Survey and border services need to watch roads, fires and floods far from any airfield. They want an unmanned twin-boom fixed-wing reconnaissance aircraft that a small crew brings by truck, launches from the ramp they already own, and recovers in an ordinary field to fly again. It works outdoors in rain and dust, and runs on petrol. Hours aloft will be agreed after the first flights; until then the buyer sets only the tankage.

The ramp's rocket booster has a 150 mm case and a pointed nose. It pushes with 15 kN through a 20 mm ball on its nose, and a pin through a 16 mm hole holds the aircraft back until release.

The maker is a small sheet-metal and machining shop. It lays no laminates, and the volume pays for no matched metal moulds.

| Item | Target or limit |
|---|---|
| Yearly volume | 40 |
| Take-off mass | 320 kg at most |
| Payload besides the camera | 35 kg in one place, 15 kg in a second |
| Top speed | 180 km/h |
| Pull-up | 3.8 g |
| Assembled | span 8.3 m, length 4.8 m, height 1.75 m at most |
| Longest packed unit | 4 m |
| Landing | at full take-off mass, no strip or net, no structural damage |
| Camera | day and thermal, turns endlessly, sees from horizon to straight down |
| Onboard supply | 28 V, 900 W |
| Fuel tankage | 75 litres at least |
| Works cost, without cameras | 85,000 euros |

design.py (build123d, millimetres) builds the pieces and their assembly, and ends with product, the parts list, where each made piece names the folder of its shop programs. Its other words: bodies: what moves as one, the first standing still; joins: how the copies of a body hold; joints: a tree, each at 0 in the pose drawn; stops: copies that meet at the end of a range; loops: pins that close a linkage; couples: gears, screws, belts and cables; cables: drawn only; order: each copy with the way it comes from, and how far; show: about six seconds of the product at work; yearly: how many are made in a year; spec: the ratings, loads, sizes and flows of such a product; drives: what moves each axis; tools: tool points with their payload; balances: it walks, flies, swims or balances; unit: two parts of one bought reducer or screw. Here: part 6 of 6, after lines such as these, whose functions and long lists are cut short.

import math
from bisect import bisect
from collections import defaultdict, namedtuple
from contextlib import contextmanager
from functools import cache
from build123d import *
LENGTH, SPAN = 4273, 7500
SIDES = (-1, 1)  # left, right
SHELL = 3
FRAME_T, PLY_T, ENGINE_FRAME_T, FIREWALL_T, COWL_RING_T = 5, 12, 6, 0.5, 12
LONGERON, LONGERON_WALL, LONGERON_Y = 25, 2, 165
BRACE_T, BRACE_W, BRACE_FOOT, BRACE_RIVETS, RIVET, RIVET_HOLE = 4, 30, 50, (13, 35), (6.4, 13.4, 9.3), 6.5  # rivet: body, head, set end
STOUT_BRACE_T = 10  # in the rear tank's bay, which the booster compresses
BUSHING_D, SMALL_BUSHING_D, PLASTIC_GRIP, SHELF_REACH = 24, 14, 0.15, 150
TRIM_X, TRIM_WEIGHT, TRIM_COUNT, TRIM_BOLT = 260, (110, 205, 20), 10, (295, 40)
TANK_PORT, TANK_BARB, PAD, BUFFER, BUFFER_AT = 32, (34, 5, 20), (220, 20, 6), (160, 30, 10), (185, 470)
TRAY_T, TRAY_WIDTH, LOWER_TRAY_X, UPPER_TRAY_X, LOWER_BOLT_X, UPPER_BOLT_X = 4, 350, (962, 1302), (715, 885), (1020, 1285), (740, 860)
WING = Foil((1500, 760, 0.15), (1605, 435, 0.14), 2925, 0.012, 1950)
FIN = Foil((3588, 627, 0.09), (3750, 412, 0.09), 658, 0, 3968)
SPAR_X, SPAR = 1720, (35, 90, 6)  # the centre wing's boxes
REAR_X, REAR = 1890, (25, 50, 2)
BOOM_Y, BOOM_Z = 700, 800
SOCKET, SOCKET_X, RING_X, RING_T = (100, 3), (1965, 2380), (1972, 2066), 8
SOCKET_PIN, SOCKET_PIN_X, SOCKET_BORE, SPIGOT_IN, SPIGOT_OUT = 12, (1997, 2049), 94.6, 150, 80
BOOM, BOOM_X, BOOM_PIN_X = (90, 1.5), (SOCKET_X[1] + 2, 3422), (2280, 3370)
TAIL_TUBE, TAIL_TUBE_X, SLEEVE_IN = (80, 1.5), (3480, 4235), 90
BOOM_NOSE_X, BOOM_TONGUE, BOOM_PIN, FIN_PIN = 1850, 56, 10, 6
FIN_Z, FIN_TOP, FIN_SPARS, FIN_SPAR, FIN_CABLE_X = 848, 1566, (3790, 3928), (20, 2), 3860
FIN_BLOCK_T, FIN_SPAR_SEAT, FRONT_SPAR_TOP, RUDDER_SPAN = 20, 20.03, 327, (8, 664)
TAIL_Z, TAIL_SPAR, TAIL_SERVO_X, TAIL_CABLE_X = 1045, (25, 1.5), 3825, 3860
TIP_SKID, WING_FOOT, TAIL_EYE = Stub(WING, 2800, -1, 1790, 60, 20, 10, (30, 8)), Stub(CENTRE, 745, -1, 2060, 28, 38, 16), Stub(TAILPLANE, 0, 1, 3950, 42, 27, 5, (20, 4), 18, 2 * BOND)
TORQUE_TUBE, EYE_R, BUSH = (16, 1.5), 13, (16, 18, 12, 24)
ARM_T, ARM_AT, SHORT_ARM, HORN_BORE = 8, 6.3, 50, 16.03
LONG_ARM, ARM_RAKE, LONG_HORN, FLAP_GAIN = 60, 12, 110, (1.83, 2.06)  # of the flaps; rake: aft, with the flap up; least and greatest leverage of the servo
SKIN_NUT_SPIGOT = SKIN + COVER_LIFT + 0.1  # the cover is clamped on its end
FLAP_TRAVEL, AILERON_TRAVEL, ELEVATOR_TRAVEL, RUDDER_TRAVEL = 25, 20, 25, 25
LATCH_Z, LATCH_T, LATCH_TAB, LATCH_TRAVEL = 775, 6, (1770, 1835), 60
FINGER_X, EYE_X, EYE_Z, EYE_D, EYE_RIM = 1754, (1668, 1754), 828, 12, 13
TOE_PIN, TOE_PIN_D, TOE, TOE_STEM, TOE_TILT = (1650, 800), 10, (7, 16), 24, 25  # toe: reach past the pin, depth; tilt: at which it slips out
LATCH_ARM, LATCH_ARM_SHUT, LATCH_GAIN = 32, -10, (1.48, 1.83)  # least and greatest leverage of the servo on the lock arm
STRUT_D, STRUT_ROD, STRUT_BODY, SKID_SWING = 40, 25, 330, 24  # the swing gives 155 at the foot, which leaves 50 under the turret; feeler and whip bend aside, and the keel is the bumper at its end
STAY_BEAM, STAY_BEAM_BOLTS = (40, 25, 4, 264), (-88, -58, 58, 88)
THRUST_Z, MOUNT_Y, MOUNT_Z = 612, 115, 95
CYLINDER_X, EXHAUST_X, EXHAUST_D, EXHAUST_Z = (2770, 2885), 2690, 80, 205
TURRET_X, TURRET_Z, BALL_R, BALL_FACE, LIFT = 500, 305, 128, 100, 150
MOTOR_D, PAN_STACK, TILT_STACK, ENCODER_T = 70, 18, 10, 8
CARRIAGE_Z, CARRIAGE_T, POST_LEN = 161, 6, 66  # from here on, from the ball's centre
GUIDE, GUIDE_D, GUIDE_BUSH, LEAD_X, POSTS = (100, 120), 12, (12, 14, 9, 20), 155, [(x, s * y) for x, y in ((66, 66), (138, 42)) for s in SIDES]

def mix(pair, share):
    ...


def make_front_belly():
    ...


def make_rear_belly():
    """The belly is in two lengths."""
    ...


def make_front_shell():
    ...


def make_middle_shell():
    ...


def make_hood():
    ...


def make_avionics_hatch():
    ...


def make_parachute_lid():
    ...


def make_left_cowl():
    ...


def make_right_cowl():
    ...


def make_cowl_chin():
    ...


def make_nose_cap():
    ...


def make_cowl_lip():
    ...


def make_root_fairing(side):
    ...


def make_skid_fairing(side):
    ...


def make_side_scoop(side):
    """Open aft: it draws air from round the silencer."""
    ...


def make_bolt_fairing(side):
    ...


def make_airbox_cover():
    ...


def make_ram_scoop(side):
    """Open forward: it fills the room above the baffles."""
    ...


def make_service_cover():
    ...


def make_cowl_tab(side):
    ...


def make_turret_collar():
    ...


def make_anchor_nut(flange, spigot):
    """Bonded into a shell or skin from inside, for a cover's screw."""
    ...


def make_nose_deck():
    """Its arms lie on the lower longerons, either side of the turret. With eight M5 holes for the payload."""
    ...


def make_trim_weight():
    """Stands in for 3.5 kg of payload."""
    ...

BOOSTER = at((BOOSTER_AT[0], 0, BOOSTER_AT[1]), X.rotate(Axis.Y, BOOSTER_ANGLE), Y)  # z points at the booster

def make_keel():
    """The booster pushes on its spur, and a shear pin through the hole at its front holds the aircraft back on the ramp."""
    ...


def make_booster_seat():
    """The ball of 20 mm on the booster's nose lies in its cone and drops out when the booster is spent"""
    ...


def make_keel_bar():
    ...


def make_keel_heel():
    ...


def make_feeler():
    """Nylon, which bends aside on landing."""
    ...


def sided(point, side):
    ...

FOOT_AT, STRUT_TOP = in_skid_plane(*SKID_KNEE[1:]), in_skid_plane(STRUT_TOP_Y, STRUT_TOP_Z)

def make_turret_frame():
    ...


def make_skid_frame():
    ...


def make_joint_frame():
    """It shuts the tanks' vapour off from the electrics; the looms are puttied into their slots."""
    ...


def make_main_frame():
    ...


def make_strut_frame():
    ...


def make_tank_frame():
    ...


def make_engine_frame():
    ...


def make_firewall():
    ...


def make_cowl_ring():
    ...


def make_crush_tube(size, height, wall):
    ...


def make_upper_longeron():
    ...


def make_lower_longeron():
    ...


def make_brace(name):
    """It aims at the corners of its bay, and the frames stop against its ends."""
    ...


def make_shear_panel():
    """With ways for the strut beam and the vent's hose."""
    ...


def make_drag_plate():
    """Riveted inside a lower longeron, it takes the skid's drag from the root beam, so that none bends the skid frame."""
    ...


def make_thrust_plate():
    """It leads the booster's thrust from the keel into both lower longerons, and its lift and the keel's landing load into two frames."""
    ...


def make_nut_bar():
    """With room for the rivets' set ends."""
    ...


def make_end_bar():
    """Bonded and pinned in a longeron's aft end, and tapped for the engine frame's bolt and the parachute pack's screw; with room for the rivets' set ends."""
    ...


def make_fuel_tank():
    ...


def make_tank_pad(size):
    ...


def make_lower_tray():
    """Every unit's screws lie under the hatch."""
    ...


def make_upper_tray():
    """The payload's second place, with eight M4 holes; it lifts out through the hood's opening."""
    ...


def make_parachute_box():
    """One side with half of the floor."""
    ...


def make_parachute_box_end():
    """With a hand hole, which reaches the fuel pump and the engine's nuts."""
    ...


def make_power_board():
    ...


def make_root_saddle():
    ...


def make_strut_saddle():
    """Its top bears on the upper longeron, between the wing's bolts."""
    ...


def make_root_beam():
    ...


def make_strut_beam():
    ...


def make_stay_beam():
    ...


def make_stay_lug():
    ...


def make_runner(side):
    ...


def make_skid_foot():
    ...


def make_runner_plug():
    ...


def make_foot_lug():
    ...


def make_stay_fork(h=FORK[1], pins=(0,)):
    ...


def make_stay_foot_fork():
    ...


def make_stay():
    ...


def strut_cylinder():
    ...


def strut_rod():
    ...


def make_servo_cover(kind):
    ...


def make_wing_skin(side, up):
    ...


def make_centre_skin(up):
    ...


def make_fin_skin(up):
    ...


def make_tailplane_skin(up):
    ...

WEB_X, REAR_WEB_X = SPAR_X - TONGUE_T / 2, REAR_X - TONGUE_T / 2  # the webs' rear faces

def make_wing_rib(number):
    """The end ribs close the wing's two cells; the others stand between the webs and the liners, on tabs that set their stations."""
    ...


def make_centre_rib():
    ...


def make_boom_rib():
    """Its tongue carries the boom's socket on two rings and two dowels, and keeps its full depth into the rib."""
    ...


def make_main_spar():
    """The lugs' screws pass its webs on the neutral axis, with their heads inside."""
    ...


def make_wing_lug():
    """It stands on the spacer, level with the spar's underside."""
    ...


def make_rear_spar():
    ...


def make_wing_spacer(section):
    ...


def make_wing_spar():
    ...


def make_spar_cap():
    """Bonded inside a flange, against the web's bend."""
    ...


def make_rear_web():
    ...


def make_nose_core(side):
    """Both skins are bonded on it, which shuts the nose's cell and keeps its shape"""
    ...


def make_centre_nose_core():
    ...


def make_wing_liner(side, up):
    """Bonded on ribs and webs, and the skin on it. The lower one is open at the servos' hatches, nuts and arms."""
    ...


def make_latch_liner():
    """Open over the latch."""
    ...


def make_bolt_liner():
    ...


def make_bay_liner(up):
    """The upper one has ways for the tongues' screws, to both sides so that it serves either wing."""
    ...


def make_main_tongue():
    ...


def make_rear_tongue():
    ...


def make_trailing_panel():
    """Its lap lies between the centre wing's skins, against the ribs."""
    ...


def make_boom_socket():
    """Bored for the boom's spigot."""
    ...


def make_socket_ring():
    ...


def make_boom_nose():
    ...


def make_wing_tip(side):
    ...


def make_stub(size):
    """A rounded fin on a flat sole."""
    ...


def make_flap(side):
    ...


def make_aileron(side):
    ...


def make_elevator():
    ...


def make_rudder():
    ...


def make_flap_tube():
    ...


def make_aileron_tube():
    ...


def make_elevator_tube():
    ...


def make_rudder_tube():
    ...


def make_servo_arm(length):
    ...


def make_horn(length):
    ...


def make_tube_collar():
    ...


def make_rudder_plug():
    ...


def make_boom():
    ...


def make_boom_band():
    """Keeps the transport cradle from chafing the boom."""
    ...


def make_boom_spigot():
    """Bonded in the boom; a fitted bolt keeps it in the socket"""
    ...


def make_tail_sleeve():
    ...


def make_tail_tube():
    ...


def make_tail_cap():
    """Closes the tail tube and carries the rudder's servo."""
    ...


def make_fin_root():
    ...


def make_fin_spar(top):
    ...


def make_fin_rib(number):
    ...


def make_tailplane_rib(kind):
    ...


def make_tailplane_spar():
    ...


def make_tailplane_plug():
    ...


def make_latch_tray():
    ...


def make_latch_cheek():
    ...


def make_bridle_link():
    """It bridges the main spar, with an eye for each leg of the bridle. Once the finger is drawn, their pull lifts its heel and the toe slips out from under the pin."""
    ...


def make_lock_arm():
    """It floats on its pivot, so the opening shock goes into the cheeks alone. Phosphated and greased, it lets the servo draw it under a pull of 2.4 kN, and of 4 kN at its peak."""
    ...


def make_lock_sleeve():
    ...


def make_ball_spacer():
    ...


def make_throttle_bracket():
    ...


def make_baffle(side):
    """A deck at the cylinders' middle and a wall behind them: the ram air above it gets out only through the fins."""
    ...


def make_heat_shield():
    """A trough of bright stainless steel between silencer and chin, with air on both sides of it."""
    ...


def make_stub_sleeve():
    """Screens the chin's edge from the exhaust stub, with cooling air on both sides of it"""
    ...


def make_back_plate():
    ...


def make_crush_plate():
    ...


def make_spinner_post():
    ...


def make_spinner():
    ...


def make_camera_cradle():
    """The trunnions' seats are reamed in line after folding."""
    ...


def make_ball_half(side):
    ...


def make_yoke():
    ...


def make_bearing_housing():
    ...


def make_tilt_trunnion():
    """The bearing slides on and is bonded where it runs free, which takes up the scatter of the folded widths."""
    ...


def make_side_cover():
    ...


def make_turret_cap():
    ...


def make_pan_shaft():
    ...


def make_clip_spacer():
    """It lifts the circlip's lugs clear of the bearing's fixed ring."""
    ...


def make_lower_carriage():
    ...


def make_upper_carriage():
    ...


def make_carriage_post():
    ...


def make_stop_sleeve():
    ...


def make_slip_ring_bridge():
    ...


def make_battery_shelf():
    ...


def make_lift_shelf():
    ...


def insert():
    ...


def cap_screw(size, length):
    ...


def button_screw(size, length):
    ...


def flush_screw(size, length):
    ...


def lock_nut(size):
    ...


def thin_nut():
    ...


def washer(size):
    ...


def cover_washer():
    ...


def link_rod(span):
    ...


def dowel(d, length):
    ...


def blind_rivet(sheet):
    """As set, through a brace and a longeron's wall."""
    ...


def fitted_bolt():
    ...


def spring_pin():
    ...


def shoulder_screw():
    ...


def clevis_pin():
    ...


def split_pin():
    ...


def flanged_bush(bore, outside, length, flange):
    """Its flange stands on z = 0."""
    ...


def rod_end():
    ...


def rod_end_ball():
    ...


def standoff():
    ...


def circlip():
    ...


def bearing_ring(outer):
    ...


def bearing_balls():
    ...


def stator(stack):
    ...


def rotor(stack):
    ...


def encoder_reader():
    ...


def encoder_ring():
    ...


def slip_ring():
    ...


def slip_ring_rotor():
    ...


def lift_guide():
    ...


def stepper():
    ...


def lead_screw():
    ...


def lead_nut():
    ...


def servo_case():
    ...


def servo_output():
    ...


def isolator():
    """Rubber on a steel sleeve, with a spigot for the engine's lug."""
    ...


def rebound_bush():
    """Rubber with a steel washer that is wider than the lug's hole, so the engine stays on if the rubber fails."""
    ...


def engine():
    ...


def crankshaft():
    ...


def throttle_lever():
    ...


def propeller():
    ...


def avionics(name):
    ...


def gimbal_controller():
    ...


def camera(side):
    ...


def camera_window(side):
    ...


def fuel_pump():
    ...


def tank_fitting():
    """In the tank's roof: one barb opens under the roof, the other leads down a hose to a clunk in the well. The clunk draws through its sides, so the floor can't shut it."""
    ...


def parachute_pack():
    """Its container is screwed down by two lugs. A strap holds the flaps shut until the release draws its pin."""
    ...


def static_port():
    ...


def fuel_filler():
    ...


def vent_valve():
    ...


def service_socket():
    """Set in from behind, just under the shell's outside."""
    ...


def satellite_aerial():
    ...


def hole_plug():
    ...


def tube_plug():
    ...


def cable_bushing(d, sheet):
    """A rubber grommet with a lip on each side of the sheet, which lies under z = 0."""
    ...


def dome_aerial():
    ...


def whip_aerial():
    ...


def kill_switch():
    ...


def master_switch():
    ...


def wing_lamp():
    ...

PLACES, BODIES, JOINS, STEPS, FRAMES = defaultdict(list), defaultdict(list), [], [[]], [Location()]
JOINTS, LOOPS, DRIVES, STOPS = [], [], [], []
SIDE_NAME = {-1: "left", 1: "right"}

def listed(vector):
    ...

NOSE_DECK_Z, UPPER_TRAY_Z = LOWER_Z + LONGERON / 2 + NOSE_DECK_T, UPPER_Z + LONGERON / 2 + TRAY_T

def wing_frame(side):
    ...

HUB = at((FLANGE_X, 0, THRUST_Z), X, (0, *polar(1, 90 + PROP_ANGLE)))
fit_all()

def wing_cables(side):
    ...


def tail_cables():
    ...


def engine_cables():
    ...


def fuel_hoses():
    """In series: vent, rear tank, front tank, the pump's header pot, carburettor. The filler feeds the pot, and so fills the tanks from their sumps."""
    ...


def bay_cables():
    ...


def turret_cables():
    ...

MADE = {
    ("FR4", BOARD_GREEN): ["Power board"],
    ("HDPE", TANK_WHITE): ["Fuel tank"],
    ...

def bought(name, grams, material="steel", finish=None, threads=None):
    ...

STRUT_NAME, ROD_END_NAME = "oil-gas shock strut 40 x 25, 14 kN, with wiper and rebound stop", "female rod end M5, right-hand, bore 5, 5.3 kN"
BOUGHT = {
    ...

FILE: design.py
    "Red lamp": bought("navigation lamp, red LED, 28 V 3 W", 30, "plastic", "#b3202c plastic"), "Green lamp": bought("navigation lamp, green LED, 28 V 3 W", 30, "plastic", "#1c8a55 plastic"),
    "Strut cylinder": bought(STRUT_NAME, 1250, finish="#d99530 paint"), "Strut rod": bought(STRUT_NAME, 850, finish="chrome")}
STANDARDS = {"Cap screw": "ISO4762", "Button screw": "ISO7380", "Flush screw": "ISO10642", "Lock nut": "ISO7040", "Washer": "ISO7089"}


def piece_entry(name):
    kind, _, size = name.rpartition(" ")
    if name in BOUGHT:
        return BOUGHT[name]
    if kind in STANDARDS:
        return {"bought": f"{STANDARDS[kind]} {size}"}
    if kind == "Link rod":
        return {"bought": f"ROD M5x{int(size) - 34}"}
    material, finish = next(key for key, names in MADE.items() if name in names)
    return {"folder": name.lower().replace(" ", "_"), "material": material, "finish": finish}


def both(name, value, mirrored=False):
    return {f"{word} {name}": value * (side if mirrored else 1) for side, word in SIDE_NAME.items()}


if __name__ == "__main__":
    assembly = Compound(children=[
        *[place * make_engine_frame() for place in PLACES["Engine frame"]],  # Engine frame
        *[place * make_firewall() for place in PLACES["Firewall"]],  # Firewall
        *[place * make_cowl_ring() for place in PLACES["Cowl ring"]],  # Cowl ring
        *[place * make_throttle_bracket() for place in PLACES["Throttle bracket"]],  # Throttle bracket
        *[place * make_servo_arm(SHORT_ARM) for place in PLACES["Short arm"]],  # Short arm
        *[place * make_baffle(-1) for place in PLACES["Left baffle"]],  # Left baffle
        *[place * make_baffle(1) for place in PLACES["Right baffle"]],  # Right baffle
        *[place * make_heat_shield() for place in PLACES["Heat shield"]],  # Heat shield
        *[place * make_stub_sleeve() for place in PLACES["Stub sleeve"]],  # Stub sleeve
        *[place * make_servo_arm(LATCH_ARM) for place in PLACES["Latch arm"]],  # Latch arm
        *[place * make_upper_longeron() for place in PLACES["Upper longeron"]],  # Upper longeron
        *[place * make_nut_bar() for place in PLACES["Nut bar"]],  # Nut bar
        *[place * make_end_bar() for place in PLACES["End bar"]],  # End bar
        *[place * make_lower_longeron() for place in PLACES["Lower longeron"]],  # Lower longeron
        *[place * make_crush_tube(5, LONGERON, LONGERON_WALL) for place in PLACES["Longeron crush tube"]],  # Longeron crush tube
        *[place * make_parachute_box() for place in PLACES["Parachute box"]],  # Parachute box
        *[place * make_brace("hood") for place in PLACES["Hood brace"]],  # Hood brace
        *[place * make_brace("avionics") for place in PLACES["Avionics brace"]],  # Avionics brace
        *[place * make_brace("front tank") for place in PLACES["Long brace"]],  # Long brace
        *[place * make_brace("rear tank") for place in PLACES["Stout brace"]],  # Stout brace
        *[place * make_drag_plate() for place in PLACES["Drag plate"]],  # Drag plate
        *[place * make_brace("parachute") for place in PLACES["Parachute brace"]],  # Parachute brace
        *[place * make_shear_panel() for place in PLACES["Shear panel"]],  # Shear panel
        *[place * make_thrust_plate() for place in PLACES["Thrust plate"]],  # Thrust plate
        *[place * make_parachute_box_end() for place in PLACES["Parachute box end"]],  # Parachute box end
        *[place * make_tank_frame() for place in PLACES["Tank frame"]],  # Tank frame
        *[place * make_tank_pad(PAD) for place in PLACES["Tank pad"]],  # Tank pad
        *[place * make_tank_pad(BUFFER) for place in PLACES["Tank buffer"]],  # Tank buffer
        *[place * make_fuel_tank() for place in PLACES["Fuel tank"]],  # Fuel tank
        *[place * make_strut_frame() for place in PLACES["Strut frame"]],  # Strut frame
        *[place * make_strut_saddle() for place in PLACES["Strut saddle"]],  # Strut saddle
        *[place * make_main_frame() for place in PLACES["Main frame"]],  # Main frame
        *[place * make_stay_beam() for place in PLACES["Stay beam"]],  # Stay beam
        *[place * make_stay_lug() for place in PLACES["Stay lug"]],  # Stay lug
        *[place * make_crush_tube(8, STAY_BEAM[0], STAY_BEAM[2]) for place in PLACES["Beam crush tube"]],  # Beam crush tube
        *[place * make_joint_frame() for place in PLACES["Joint frame"]],  # Joint frame
        *[place * make_lower_tray() for place in PLACES["Lower tray"]],  # Lower tray
        *[place * make_power_board() for place in PLACES["Power board"]],  # Power board
        *[place * make_upper_tray() for place in PLACES["Upper tray"]],  # Upper tray
        *[place * make_skid_frame() for place in PLACES["Skid frame"]],  # Skid frame
        *[place * make_root_saddle() for place in PLACES["Root saddle"]],  # Root saddle
        *[place * make_turret_frame() for place in PLACES["Turret frame"]],  # Turret frame
        *[place * make_lift_shelf() for place in PLACES["Lift shelf"]],  # Lift shelf
        *[place * make_battery_shelf() for place in PLACES["Battery shelf"]],  # Battery shelf
        *[place * make_stop_sleeve() for place in PLACES["Stop sleeve"]],  # Stop sleeve
        *[place * make_yoke() for place in PLACES["Yoke"]],  # Yoke
        *[place * make_camera_cradle() for place in PLACES["Camera cradle"]],  # Camera cradle
        *[place * make_ball_half(-1) for place in PLACES["Left ball half"]],  # Left ball half
        *[place * make_ball_half(1) for place in PLACES["Right ball half"]],  # Right ball half
        *[place * make_tilt_trunnion() for place in PLACES["Tilt trunnion"]],  # Tilt trunnion
        *[place * make_bearing_housing() for place in PLACES["Bearing housing"]],  # Bearing housing
        *[place * make_side_cover() for place in PLACES["Side cover"]],  # Side cover
        *[place * make_pan_shaft() for place in PLACES["Pan shaft"]],  # Pan shaft
        *[place * make_clip_spacer() for place in PLACES["Clip spacer"]],  # Clip spacer
        *[place * make_turret_cap() for place in PLACES["Turret cap"]],  # Turret cap
        *[place * make_lower_carriage() for place in PLACES["Lower carriage"]],  # Lower carriage
        *[place * make_carriage_post() for place in PLACES["Carriage post"]],  # Carriage post
        *[place * make_upper_carriage() for place in PLACES["Upper carriage"]],  # Upper carriage
        *[place * make_slip_ring_bridge() for place in PLACES["Slip ring bridge"]],  # Slip ring bridge
        *[place * make_cowl_chin() for place in PLACES["Cowl chin"]],  # Cowl chin
        *[place * make_front_belly() for place in PLACES["Front belly"]],  # Front belly
        *[place * make_nose_deck() for place in PLACES["Nose deck"]],  # Nose deck
        *[place * make_trim_weight() for place in PLACES["Trim weight"]],  # Trim weight
        *[place * make_turret_collar() for place in PLACES["Turret collar"]],  # Turret collar
        *[place * make_rear_belly() for place in PLACES["Rear belly"]],  # Rear belly
        *[place * make_keel() for place in PLACES["Keel"]],  # Keel
        *[place * make_booster_seat() for place in PLACES["Booster seat"]],  # Booster seat
        *[place * make_keel_bar() for place in PLACES["Keel bar"]],  # Keel bar
        *[place * make_keel_heel() for place in PLACES["Keel heel"]],  # Keel heel
        *[place * make_feeler() for place in PLACES["Feeler"]],  # Feeler
        *[place * make_nose_cap() for place in PLACES["Nose cap"]],  # Nose cap
        *[place * make_front_shell() for place in PLACES["Front shell"]],  # Front shell
        *[place * make_anchor_nut(14, SHELL) for place in PLACES["Anchor nut"]],  # Anchor nut
        *[place * make_service_cover() for place in PLACES["Service cover"]],  # Service cover
        *[place * make_cowl_tab(-1) for place in PLACES["Left cowl tab"]],  # Left cowl tab
        *[place * make_cowl_tab(1) for place in PLACES["Right cowl tab"]],  # Right cowl tab
        *[place * make_middle_shell() for place in PLACES["Middle shell"]],  # Middle shell
        *[place * make_cowl_lip() for place in PLACES["Cowl lip"]],  # Cowl lip
        *[place * make_left_cowl() for place in PLACES["Left cowl"]],  # Left cowl
        *[place * make_right_cowl() for place in PLACES["Right cowl"]],  # Right cowl
        *[place * make_ram_scoop(-1) for place in PLACES["Left ram scoop"]],  # Left ram scoop
        *[place * make_ram_scoop(1) for place in PLACES["Right ram scoop"]],  # Right ram scoop
        *[place * make_airbox_cover() for place in PLACES["Airbox cover"]],  # Airbox cover
        *[place * make_side_scoop(-1) for place in PLACES["Left side scoop"]],  # Left side scoop
        *[place * make_skid_fairing(-1) for place in PLACES["Left skid fairing"]],  # Left skid fairing
        *[place * make_bolt_fairing(-1) for place in PLACES["Left bolt fairing"]],  # Left bolt fairing
        *[place * make_side_scoop(1) for place in PLACES["Right side scoop"]],  # Right side scoop
        *[place * make_skid_fairing(1) for place in PLACES["Right skid fairing"]],  # Right skid fairing
        *[place * make_bolt_fairing(1) for place in PLACES["Right bolt fairing"]],  # Right bolt fairing
        *[place * make_root_beam() for place in PLACES["Root beam"]],  # Root beam
        *[place * make_strut_beam() for place in PLACES["Strut beam"]],  # Strut beam
        *[place * make_runner(-1) for place in PLACES["Left runner"]],  # Left runner
        *[place * make_runner_plug() for place in PLACES["Runner plug"]],  # Runner plug
        *[place * make_foot_lug() for place in PLACES["Foot lug"]],  # Foot lug
        *[place * make_skid_foot() for place in PLACES["Skid foot"]],  # Skid foot
        *[place * make_stay() for place in PLACES["Stay"]],  # Stay
        *[place * make_stay_fork() for place in PLACES["Stay fork"]],  # Stay fork
        *[place * make_stay_foot_fork() for place in PLACES["Stay foot fork"]],  # Stay foot fork
        *[place * make_root_fairing(-1) for place in PLACES["Left root fairing"]],  # Left root fairing
        *[place * make_runner(1) for place in PLACES["Right runner"]],  # Right runner
        *[place * make_root_fairing(1) for place in PLACES["Right root fairing"]],  # Right root fairing
        *[place * make_back_plate() for place in PLACES["Back plate"]],  # Back plate
        *[place * make_crush_plate() for place in PLACES["Crush plate"]],  # Crush plate
        *[place * make_spinner_post() for place in PLACES["Spinner post"]],  # Spinner post
        *[place * make_spinner() for place in PLACES["Spinner"]],  # Spinner
        *[place * make_wing_spacer(SPAR) for place in PLACES["Main spacer"]],  # Main spacer
        *[place * make_wing_spacer(REAR) for place in PLACES["Rear spacer"]],  # Rear spacer
        *[place * make_main_spar() for place in PLACES["Main spar"]],  # Main spar
        *[place * make_wing_lug() for place in PLACES["Wing lug"]],  # Wing lug
        *[place * make_latch_tray() for place in PLACES["Latch tray"]],  # Latch tray
        *[place * make_latch_cheek() for place in PLACES["Latch cheek"]],  # Latch cheek
        *[place * make_bridle_link() for place in PLACES["Bridle link"]],  # Bridle link
        *[place * make_lock_sleeve() for place in PLACES["Lock sleeve"]],  # Lock sleeve
        *[place * make_lock_arm() for place in PLACES["Lock arm"]],  # Lock arm
        *[place * make_ball_spacer() for place in PLACES["Ball spacer"]],  # Ball spacer
        *[place * make_rear_spar() for place in PLACES["Rear spar"]],  # Rear spar
        *[place * make_crush_tube(10, *REAR[1:]) for place in PLACES["Spar crush tube"]],  # Spar crush tube
        *[place * make_centre_rib() for place in PLACES["Centre rib"]],  # Centre rib
        *[place * make_boom_rib() for place in PLACES["Boom rib"]],  # Boom rib
        *[place * make_socket_ring() for place in PLACES["Socket ring"]],  # Socket ring
        *[place * make_boom_socket() for place in PLACES["Boom socket"]],  # Boom socket
        *[place * make_centre_nose_core() for place in PLACES["Centre nose core"]],  # Centre nose core
        *[place * make_latch_liner() for place in PLACES["Latch liner"]],  # Latch liner
        *[place * make_bolt_liner() for place in PLACES["Bolt liner"]],  # Bolt liner
        *[place * make_bay_liner(1) for place in PLACES["Upper bay liner"]],  # Upper bay liner
        *[place * make_bay_liner(-1) for place in PLACES["Lower bay liner"]],  # Lower bay liner
        *[place * make_wing_liner(-1, 1) for place in PLACES["Left upper liner"]],  # Left upper liner
        *[place * make_wing_liner(-1, -1) for place in PLACES["Left lower liner"]],  # Left lower liner
        *[place * make_wing_liner(1, 1) for place in PLACES["Right upper liner"]],  # Right upper liner
        *[place * make_wing_liner(1, -1) for place in PLACES["Right lower liner"]],  # Right lower liner
        *[place * make_centre_skin(1) for place in PLACES["Upper centre skin"]],  # Upper centre skin
        *[place * make_centre_skin(-1) for place in PLACES["Lower centre skin"]],  # Lower centre skin
        *[place * make_trailing_panel() for place in PLACES["Trailing panel"]],  # Trailing panel
        *[place * make_boom_nose() for place in PLACES["Boom nose"]],  # Boom nose
        *[place * make_boom() for place in PLACES["Boom"]],  # Boom
        *[place * make_boom_band() for place in PLACES["Boom band"]],  # Boom band
        *[place * make_stub(TIP_SKID) for place in PLACES["Tip skid"]],  # Tip skid
        *[place * make_stub(WING_FOOT) for place in PLACES["Wing foot"]],  # Wing foot
        *[place * make_stub(TAIL_EYE) for place in PLACES["Tail eye"]],  # Tail eye
        *[place * make_boom_spigot() for place in PLACES["Boom spigot"]],  # Boom spigot
        *[place * make_tailplane_rib("drive") for place in PLACES["Tailplane drive rib"]],  # Tailplane drive rib
        *[place * make_tailplane_spar() for place in PLACES["Tailplane spar"]],  # Tailplane spar
        *[place * make_tailplane_rib("plain") for place in PLACES["Tailplane rib"]],  # Tailplane rib
        *[place * make_tailplane_rib("hinge") for place in PLACES["Tailplane hinge rib"]],  # Tailplane hinge rib
        *[place * make_tailplane_plug() for place in PLACES["Tailplane plug"]],  # Tailplane plug
        *[place * make_tailplane_skin(1) for place in PLACES["Upper tailplane skin"]],  # Upper tailplane skin
        *[place * make_anchor_nut(20, SKIN_NUT_SPIGOT) for place in PLACES["Skin nut"]],  # Skin nut
        *[place * make_servo_cover("tailplane") for place in PLACES["Tailplane servo cover"]],  # Tailplane servo cover
        *[place * make_tailplane_skin(-1) for place in PLACES["Lower tailplane skin"]],  # Lower tailplane skin
        *[place * make_horn(SHORT_ARM) for place in PLACES["Short horn"]],  # Short horn
        *[place * make_tube_collar() for place in PLACES["Tube collar"]],  # Tube collar
        *[place * make_elevator_tube() for place in PLACES["Elevator tube"]],  # Elevator tube
        *[place * make_elevator() for place in PLACES["Elevator"]],  # Elevator
        *[place * make_tail_tube() for place in PLACES["Tail tube"]],  # Tail tube
        *[place * make_tail_sleeve() for place in PLACES["Tail sleeve"]],  # Tail sleeve
        *[place * make_tail_cap() for place in PLACES["Tail cap"]],  # Tail cap
        *[place * make_fin_spar(FRONT_SPAR_TOP) for place in PLACES["Front fin spar"]],  # Front fin spar
        *[place * make_fin_spar(FIN.span) for place in PLACES["Rear fin spar"]],  # Rear fin spar
        *[place * make_fin_root() for place in PLACES["Fin root"]],  # Fin root
        *[place * make_fin_rib(0) for place in PLACES["Fin rib 1"]],  # Fin rib 1
        *[place * make_fin_rib(1) for place in PLACES["Fin block"]],  # Fin block
        *[place * make_fin_rib(2) for place in PLACES["Fin rib 2"]],  # Fin rib 2
        *[place * make_fin_rib(3) for place in PLACES["Fin rib 3"]],  # Fin rib 3
        *[place * make_fin_rib(4) for place in PLACES["Fin rib 4"]],  # Fin rib 4
        *[place * make_rudder_tube() for place in PLACES["Rudder tube"]],  # Rudder tube
        *[place * make_rudder_plug() for place in PLACES["Rudder plug"]],  # Rudder plug
        *[place * make_fin_skin(1) for place in PLACES["Left fin skin"]],  # Left fin skin
        *[place * make_fin_skin(-1) for place in PLACES["Right fin skin"]],  # Right fin skin
        *[place * make_rudder() for place in PLACES["Rudder"]],  # Rudder
        *[place * make_wing_spar() for place in PLACES["Wing spar"]],  # Wing spar
        *[place * make_spar_cap() for place in PLACES["Spar cap"]],  # Spar cap
        *[place * make_wing_rib(0) for place in PLACES["Wing rib 1"]],  # Wing rib 1
        *[place * make_rear_web() for place in PLACES["Rear web"]],  # Rear web
        *[place * make_wing_rib(1) for place in PLACES["Wing rib 2"]],  # Wing rib 2
        *[place * make_servo_arm(LONG_ARM) for place in PLACES["Long arm"]],  # Long arm
        *[place * make_wing_rib(2) for place in PLACES["Wing rib 3"]],  # Wing rib 3
        *[place * make_wing_rib(3) for place in PLACES["Wing rib 4"]],  # Wing rib 4
        *[place * make_wing_rib(4) for place in PLACES["Wing rib 5"]],  # Wing rib 5
        *[place * make_wing_rib(5) for place in PLACES["Wing rib 6"]],  # Wing rib 6
        *[place * make_wing_rib(6) for place in PLACES["Wing rib 7"]],  # Wing rib 7
        *[place * make_wing_rib(7) for place in PLACES["Wing rib 8"]],  # Wing rib 8
        *[place * make_wing_rib(8) for place in PLACES["Wing rib 9"]],  # Wing rib 9
        *[place * make_wing_rib(9) for place in PLACES["Wing rib 10"]],  # Wing rib 10
        *[place * make_main_tongue() for place in PLACES["Main tongue"]],  # Main tongue
        *[place * make_rear_tongue() for place in PLACES["Rear tongue"]],  # Rear tongue
        *[place * make_nose_core(-1) for place in PLACES["Left nose core"]],  # Left nose core
        *[place * make_nose_core(1) for place in PLACES["Right nose core"]],  # Right nose core
        *[place * make_wing_skin(-1, 1) for place in PLACES["Left upper skin"]],  # Left upper skin
        *[place * make_wing_skin(-1, -1) for place in PLACES["Left lower skin"]],  # Left lower skin
        *[place * make_servo_cover("wing") for place in PLACES["Wing servo cover"]],  # Wing servo cover
        *[place * make_horn(LONG_HORN) for place in PLACES["Long horn"]],  # Long horn
        *[place * make_flap_tube() for place in PLACES["Flap tube"]],  # Flap tube
        *[place * make_flap(-1) for place in PLACES["Left flap"]],  # Left flap
        *[place * make_aileron_tube() for place in PLACES["Aileron tube"]],  # Aileron tube
        *[place * make_aileron(-1) for place in PLACES["Left aileron"]],  # Left aileron
        *[place * make_wing_tip(-1) for place in PLACES["Left wing tip"]],  # Left wing tip
        *[place * make_wing_skin(1, 1) for place in PLACES["Right upper skin"]],  # Right upper skin
        *[place * make_wing_skin(1, -1) for place in PLACES["Right lower skin"]],  # Right lower skin
        *[place * make_flap(1) for place in PLACES["Right flap"]],  # Right flap
        *[place * make_aileron(1) for place in PLACES["Right aileron"]],  # Right aileron
        *[place * make_wing_tip(1) for place in PLACES["Right wing tip"]],  # Right wing tip
        *[place * make_parachute_lid() for place in PLACES["Parachute lid"]],  # Parachute lid
        *[place * make_avionics_hatch() for place in PLACES["Avionics hatch"]],  # Avionics hatch
        *[place * make_hood() for place in PLACES["Hood"]],  # Hood
        *[place * cable_bushing(BUSHING_D, ENGINE_FRAME_T + FIREWALL_T) for place in PLACES["Cable bushing"]],  # Cable bushing
        *[place * isolator() for place in PLACES["Isolator"]],  # Isolator
        *[place * rebound_bush() for place in PLACES["Rebound bush"]],  # Rebound bush
        *[place * servo_case() for place in PLACES["Servo"]],  # Servo
        *[place * servo_output() for place in PLACES["Servo shaft"]],  # Servo shaft
        *[place * engine() for place in PLACES["Engine"]],  # Engine
        *[place * crankshaft() for place in PLACES["Crankshaft"]],  # Crankshaft
        *[place * throttle_lever() for place in PLACES["Throttle lever"]],  # Throttle lever
        *[place * thin_nut() for place in PLACES["Thin nut M5"]],  # Thin nut M5
        *[place * rod_end() for place in PLACES["Rod end"]],  # Rod end
        *[place * rod_end_ball() for place in PLACES["Rod end ball"]],  # Rod end ball
        *[place * blind_rivet(BRACE_T) for place in PLACES["Blind rivet"]],  # Blind rivet
        *[place * blind_rivet(STOUT_BRACE_T) for place in PLACES["Long blind rivet"]],  # Long blind rivet
        *[place * fuel_pump() for place in PLACES["Fuel pump"]],  # Fuel pump
        *[place * tank_fitting() for place in PLACES["Tank fitting"]],  # Tank fitting
        *[place * cable_bushing(BUSHING_D, FRAME_T) for place in PLACES["Hose bushing"]],  # Hose bushing
        *[place * avionics("Link radio") for place in PLACES["Link radio"]],  # Link radio
        *[place * avionics("Regulator") for place in PLACES["Regulator"]],  # Regulator
        *[place * standoff() for place in PLACES["Standoff"]],  # Standoff
        *[place * avionics("Flight computer") for place in PLACES["Flight computer"]],  # Flight computer
        *[place * avionics("Transponder") for place in PLACES["Transponder"]],  # Transponder

        *[place * lift_guide() for place in PLACES["Lift guide"]],  # Lift guide
        *[place * cable_bushing(SMALL_BUSHING_D, CARRIAGE_T) for place in PLACES["Small cable bushing"]],  # Small cable bushing
        *[place * camera(-1) for place in PLACES["Day camera"]],  # Day camera
        *[place * camera(1) for place in PLACES["Thermal camera"]],  # Thermal camera
        *[place * camera_window(-1) for place in PLACES["Day window"]],  # Day window
        *[place * camera_window(1) for place in PLACES["Thermal window"]],  # Thermal window
        *[place * bearing_ring(True) for place in PLACES["Bearing outer ring"]],  # Bearing outer ring
        *[place * bearing_ring(False) for place in PLACES["Bearing inner ring"]],  # Bearing inner ring
        *[place * bearing_balls() for place in PLACES["Bearing balls"]],  # Bearing balls
        *[place * encoder_reader() for place in PLACES["Encoder reader"]],  # Encoder reader
        *[place * encoder_ring() for place in PLACES["Encoder ring"]],  # Encoder ring
        *[place * stator(TILT_STACK) for place in PLACES["Tilt stator"]],  # Tilt stator
        *[place * rotor(TILT_STACK) for place in PLACES["Tilt rotor"]],  # Tilt rotor
        *[place * flanged_bush(*GUIDE_BUSH) for place in PLACES["Guide bush"]],  # Guide bush
        *[place * stator(PAN_STACK) for place in PLACES["Pan stator"]],  # Pan stator
        *[place * rotor(PAN_STACK) for place in PLACES["Pan rotor"]],  # Pan rotor
        *[place * gimbal_controller() for place in PLACES["Gimbal controller"]],  # Gimbal controller
        *[place * circlip() for place in PLACES["Circlip"]],  # Circlip
        *[place * slip_ring() for place in PLACES["Slip ring"]],  # Slip ring
        *[place * slip_ring_rotor() for place in PLACES["Slip ring rotor"]],  # Slip ring rotor
        *[place * stepper() for place in PLACES["Lift motor"]],  # Lift motor
        *[place * lead_screw() for place in PLACES["Lead screw"]],  # Lead screw
        *[place * lead_nut() for place in PLACES["Lead nut"]],  # Lead nut
        *[place * dome_aerial() for place in PLACES["Dome aerial"]],  # Dome aerial
        *[place * whip_aerial() for place in PLACES["Whip aerial"]],  # Whip aerial
        *[place * static_port() for place in PLACES["Static port"]],  # Static port
        *[place * fuel_filler() for place in PLACES["Fuel filler"]],  # Fuel filler
        *[place * master_switch() for place in PLACES["Master switch"]],  # Master switch
        *[place * service_socket() for place in PLACES["Ground socket"]],  # Ground socket
        *[place * service_socket() for place in PLACES["Arming socket"]],  # Arming socket
        *[place * satellite_aerial() for place in PLACES["Satellite aerial"]],  # Satellite aerial
        *[place * vent_valve() for place in PLACES["Vent valve"]],  # Vent valve
        *[place * insert() for place in PLACES["Insert"]],  # Insert
        *[place * cover_washer() for place in PLACES["Cover washer"]],  # Cover washer
        *[place * kill_switch() for place in PLACES["Kill switch"]],  # Kill switch
        *[place * flanged_bush(*BUSH) for place in PLACES["Hinge bush"]],  # Hinge bush
        *[place * shoulder_screw() for place in PLACES["Shoulder screw"]],  # Shoulder screw
        *[place * clevis_pin() for place in PLACES["Clevis pin"]],  # Clevis pin
        *[place * split_pin() for place in PLACES["Split pin"]],  # Split pin
        *[place * strut_cylinder() for place in PLACES["Strut cylinder"]],  # Strut cylinder
        *[place * strut_rod() for place in PLACES["Strut rod"]],  # Strut rod
        *[place * propeller() for place in PLACES["Propeller"]],  # Propeller
        *[place * dowel(6, 24) for place in PLACES["Latch peg"]],  # Latch peg
        *[place * dowel(TOE_PIN_D, 24) for place in PLACES["Toe pin"]],  # Toe pin
        *[place * fitted_bolt() for place in PLACES["Fitted bolt"]],  # Fitted bolt
        *[place * dowel(SOCKET_PIN, SOCKET[0]) for place in PLACES["Socket dowel"]],  # Socket dowel
        *[place * dowel(FIN_PIN, TAIL_TUBE[0]) for place in PLACES["Fin dowel"]],  # Fin dowel
        *[place * spring_pin() for place in PLACES["Spring pin"]],  # Spring pin
        *[place * tube_plug() for place in PLACES["Tube plug"]],  # Tube plug
        *[place * hole_plug() for place in PLACES["Hole plug"]],  # Hole plug
        *[place * wing_lamp() for place in PLACES["Red lamp"]],  # Red lamp
        *[place * wing_lamp() for place in PLACES["Green lamp"]],  # Green lamp
        *[place * parachute_pack() for place in PLACES["Parachute pack"]],  # Parachute pack
        *[place * flush_screw(4, 12) for place in PLACES["Shear screw"]],  # Shear screw
        *[place * avionics("Battery") for place in PLACES["Battery"]],  # Battery
        *[place * button_screw(4, 10) for place in PLACES["Button screw M4x10"]],  # Button screw M4x10
        *[place * button_screw(4, 12) for place in PLACES["Button screw M4x12"]],  # Button screw M4x12
        *[place * button_screw(4, 8) for place in PLACES["Button screw M4x8"]],  # Button screw M4x8
        *[place * button_screw(5, 25) for place in PLACES["Button screw M5x25"]],  # Button screw M5x25
        *[place * button_screw(6, 12) for place in PLACES["Button screw M6x12"]],  # Button screw M6x12
        *[place * button_screw(6, 50) for place in PLACES["Button screw M6x50"]],  # Button screw M6x50
        *[place * button_screw(8, 16) for place in PLACES["Button screw M8x16"]],  # Button screw M8x16
        *[place * cap_screw(10, 140) for place in PLACES["Cap screw M10x140"]],  # Cap screw M10x140
        *[place * cap_screw(10, 220) for place in PLACES["Cap screw M10x220"]],  # Cap screw M10x220
        *[place * cap_screw(10, 30) for place in PLACES["Cap screw M10x30"]],  # Cap screw M10x30
        *[place * cap_screw(10, 80) for place in PLACES["Cap screw M10x80"]],  # Cap screw M10x80
        *[place * cap_screw(3, 10) for place in PLACES["Cap screw M3x10"]],  # Cap screw M3x10
        *[place * cap_screw(3, 6) for place in PLACES["Cap screw M3x6"]],  # Cap screw M3x6
        *[place * cap_screw(3, 8) for place in PLACES["Cap screw M3x8"]],  # Cap screw M3x8
        *[place * cap_screw(4, 10) for place in PLACES["Cap screw M4x10"]],  # Cap screw M4x10
        *[place * cap_screw(4, 16) for place in PLACES["Cap screw M4x16"]],  # Cap screw M4x16
        *[place * cap_screw(4, 25) for place in PLACES["Cap screw M4x25"]],  # Cap screw M4x25
        *[place * cap_screw(4, 35) for place in PLACES["Cap screw M4x35"]],  # Cap screw M4x35
        *[place * cap_screw(4, 60) for place in PLACES["Cap screw M4x60"]],  # Cap screw M4x60
        *[place * cap_screw(4, 8) for place in PLACES["Cap screw M4x8"]],  # Cap screw M4x8
        *[place * cap_screw(5, 10) for place in PLACES["Cap screw M5x10"]],  # Cap screw M5x10
        *[place * cap_screw(5, 12) for place in PLACES["Cap screw M5x12"]],  # Cap screw M5x12
        *[place * cap_screw(5, 16) for place in PLACES["Cap screw M5x16"]],  # Cap screw M5x16
        *[place * cap_screw(5, 20) for place in PLACES["Cap screw M5x20"]],  # Cap screw M5x20
        *[place * cap_screw(5, 40) for place in PLACES["Cap screw M5x40"]],  # Cap screw M5x40
        *[place * cap_screw(5, 45) for place in PLACES["Cap screw M5x45"]],  # Cap screw M5x45
        *[place * cap_screw(6, 16) for place in PLACES["Cap screw M6x16"]],  # Cap screw M6x16
        *[place * cap_screw(6, 20) for place in PLACES["Cap screw M6x20"]],  # Cap screw M6x20
        *[place * cap_screw(6, 25) for place in PLACES["Cap screw M6x25"]],  # Cap screw M6x25
        *[place * cap_screw(6, 45) for place in PLACES["Cap screw M6x45"]],  # Cap screw M6x45
        *[place * cap_screw(8, 100) for place in PLACES["Cap screw M8x100"]],  # Cap screw M8x100
        *[place * cap_screw(8, 110) for place in PLACES["Cap screw M8x110"]],  # Cap screw M8x110
        *[place * cap_screw(8, 16) for place in PLACES["Cap screw M8x16"]],  # Cap screw M8x16
        *[place * cap_screw(8, 20) for place in PLACES["Cap screw M8x20"]],  # Cap screw M8x20
        *[place * cap_screw(8, 25) for place in PLACES["Cap screw M8x25"]],  # Cap screw M8x25
        *[place * cap_screw(8, 30) for place in PLACES["Cap screw M8x30"]],  # Cap screw M8x30
        *[place * cap_screw(8, 55) for place in PLACES["Cap screw M8x55"]],  # Cap screw M8x55
        *[place * flush_screw(4, 12) for place in PLACES["Flush screw M4x12"]],  # Flush screw M4x12
        *[place * flush_screw(4, 16) for place in PLACES["Flush screw M4x16"]],  # Flush screw M4x16
        *[place * flush_screw(4, 8) for place in PLACES["Flush screw M4x8"]],  # Flush screw M4x8
        *[place * link_rod(130) for place in PLACES["Link rod 130"]],  # Link rod 130
        *[place * link_rod(128) for place in PLACES["Link rod 128"]],  # Link rod 128
        *[place * link_rod(165) for place in PLACES["Link rod 165"]],  # Link rod 165
        *[place * link_rod(87) for place in PLACES["Link rod 87"]],  # Link rod 87
        *[place * lock_nut(10) for place in PLACES["Lock nut M10"]],  # Lock nut M10
        *[place * lock_nut(5) for place in PLACES["Lock nut M5"]],  # Lock nut M5
        *[place * lock_nut(6) for place in PLACES["Lock nut M6"]],  # Lock nut M6
        *[place * lock_nut(8) for place in PLACES["Lock nut M8"]],  # Lock nut M8
        *[place * washer(10) for place in PLACES["Washer M10"]],  # Washer M10
        *[place * washer(12) for place in PLACES["Washer M12"]],  # Washer M12
        *[place * washer(4) for place in PLACES["Washer M4"]],  # Washer M4
        *[place * washer(5) for place in PLACES["Washer M5"]],  # Washer M5
        *[place * washer(8) for place in PLACES["Washer M8"]],  # Washer M8
    ])

product = {
    "name": "Twin-boom reconnaissance drone",
    "yearly": 40,
    "pieces": {name: piece_entry(name) for name in PLACES},
    "bodies": {"airframe": [], **{name: copies for name, copies in BODIES.items() if name != "airframe"}},
    "joins": JOINS,  # screws in tapped holes are set in threadlocker and the propeller's are wired in pairs, which no join says
    "joints": JOINTS,
    "loops": LOOPS,
    "stops": STOPS,
    "couples": [{"follows": "lead screw", "drive": "lift", "ratio": 180, "between": ["Lead screw-1", "Lead nut-1"], "unit": True}],
    "drives": DRIVES,
    "tools": [{"on": "Nose deck-1", "at": [TRIM_X, 0, NOSE_DECK_Z], "payload_kg": 35},
              {"on": "Upper tray-1", "at": [mix(UPPER_TRAY_X, 0.5), 0, UPPER_TRAY_Z], "payload_kg": 15}],
    # With the turret as its only payload it carries all the trim weights; they come out as payload goes in.
    # The centre of gravity is then at x = 1750 fuelled and 1765 dry: about 35% of the mean chord, and 45 or more ahead of the neutral point.
    # It leaves a ramp on a booster, and lands under the parachute with the propeller stopped level by the engine's compression.
    "balances": True,
    # Main rail, 28 V 35 A: from the engine's generator through the regulator to the power board. The battery floats on it through the master switch;
    #   the ground socket behind the service cover feeds and charges it through a fuse of its own.
    # Servo rail, 28 V 20 A: from the main rail through the resting contact of the board's relay, so no broken wire drops it. The kill switch pulls the relay; its other pole earths the ignition.
    #   Each of the nine servos has its driver and absolute sensor inside, and a fused plug with the RS-485 bus: flaps and ailerons by the wing looms,
    #   rudders and elevator by the boom looms, latch by the right riser, throttle through the firewall. The turret and its lift hang on this rail too.
    #   So does the fuel pump, which the computer stops over the bus, and whose valve shuts without current.
    # Turret, 28 V 3 A: the gimbal controller drives the pan motor and reads its encoder directly, and reaches tilt motor, tilt encoder and both cameras through the slip ring.
    # Lift, 28 V 1.5 A: the stepper driver sits on the power board; the motor's absolute encoder has a lead to the bus. Its lead screw locks itself; no axis has a brake.
    # Flight computer, radio, transponder and both lamps: fused plugs on the main rail. The computer stops the ignition by a lead of its own, and releases the parachute's
    #   extractor through the arming plug behind the service cover. Pitot and static ports reach it by tubes; video and the three aerials run in coax.
    # Logic, 5 V 0.5 A: the board's own regulator.
    # Fuel, 86 l: see the hoses. The rear tank empties first, and the header pot rides out the air that a sump draws in rough flight.
    #   The take-off mass allows about 58 l, which leaves the vented rear tank half empty for the fuel to swell into.
    # The looms are tied to frames and ribs and part at plugs at the wing roots and booms; each is given here as one run
    "cables": [*wing_cables(-1), *wing_cables(1), *tail_cables(), *engine_cables(), *fuel_hoses(), *bay_cables(), *turret_cables()],
    "order": STEPS[0],
    "show": [
        {"move": {"propeller": 720, "throttle": 35, "lift": LIFT, **both("flap", FLAP_TRAVEL)}, "seconds": 1.4},
        {"move": {"propeller": 1620, "tilt": 80, "pan": 90, "elevator": -ELEVATOR_TRAVEL, **both("aileron", AILERON_TRAVEL, True), **both("rudder", RUDDER_TRAVEL)}, "seconds": 1.4},
        {"move": {"propeller": 2520, "tilt": 30, "pan": -90, "elevator": ELEVATOR_TRAVEL, **both("aileron", -AILERON_TRAVEL, True), **both("rudder", -RUDDER_TRAVEL), **both("flap", 0)}, "seconds": 1.4},
        {"move": {"propeller": 2880, "throttle": -35, "lift": 0, "tilt": 0, "pan": 0, "elevator": 0, **both("aileron", 0), **both("rudder", 0)}, "seconds": 1.2},
        {"move": {"latch": LATCH_TRAVEL, **both("skid", SKID_SWING)}, "seconds": 0.7},
        {"move": {"latch": 0, **both("skid", 0)}, "seconds": 0.6}],
    "spec": {"grams": 212600 + TRIM_COUNT * 3500, "size": [LENGTH, SPAN, FIN_TOP], "volts": 28, "watts": 900,
             # Landing with both struts at their full force, and half of that as drag in a drift; the canopy's opening shock of 4 g, the propeller's thrust, full elevator at top speed, a pull-up of 3.8 g,
             # the booster's thrust, and the nose's 35 kg, each boom's 10 kg and the power plant's 31 kg at the 11.4 g of a landing with dry tanks.
             "loads": [*({"on": f"{word.title()} runner-1", "newtons": 14000, "way": [0, 0, 1], "at": listed(sided(FOOT_AT, side))} for side, word in SIDE_NAME.items()),
                       *({"on": f"{word.title()} runner-1", "newtons": 7000, "way": [1, 0, 0], "at": listed(sided(FOOT_AT, side))} for side, word in SIDE_NAME.items()),
                       {"on": "Bridle link-1", "newtons": 12500, "way": [0, 0, 1], "at": [mix(EYE_X, 0.5), 0, EYE_Z]},
                       *({"on": f"Boom-{k + 1}", "newtons": 1100, "way": [0, 0, -1], "at": [BOOM_X[1], side * BOOM_Y, BOOM_Z]} for k, side in enumerate(SIDES)),
                       {"on": "Engine-1", "newtons": 3500, "way": [0, 0, -1], "at": [CYLINDER_X[1], 0, THRUST_Z]},
                       {"on": "Propeller-1", "newtons": 950, "way": [-1, 0, 0], "at": listed(HUB.position)},
                       {"on": "Tailplane spar-1", "newtons": 930, "way": [0, 0, -1], "at": [FIN_SPARS[0], 0, TAIL_Z]},
                       *({"on": f"Wing spar-{k + 1}", "newtons": 4350, "way": [0, 0, 1], "at": listed((wing_frame(side) * Pos(WEB_X, side * 0.43 * WING.span)).position)} for k, side in enumerate(SIDES)),
                       {"on": "Keel-1", "newtons": 15000, "way": listed(-Plane(BOOSTER).z_dir), "at": listed(BOOSTER.position)},
                       {"on": "Nose deck-1", "newtons": 3900, "way": [0, 0, -1], "at": [TRIM_X, 0, NOSE_DECK_Z]}]},
}
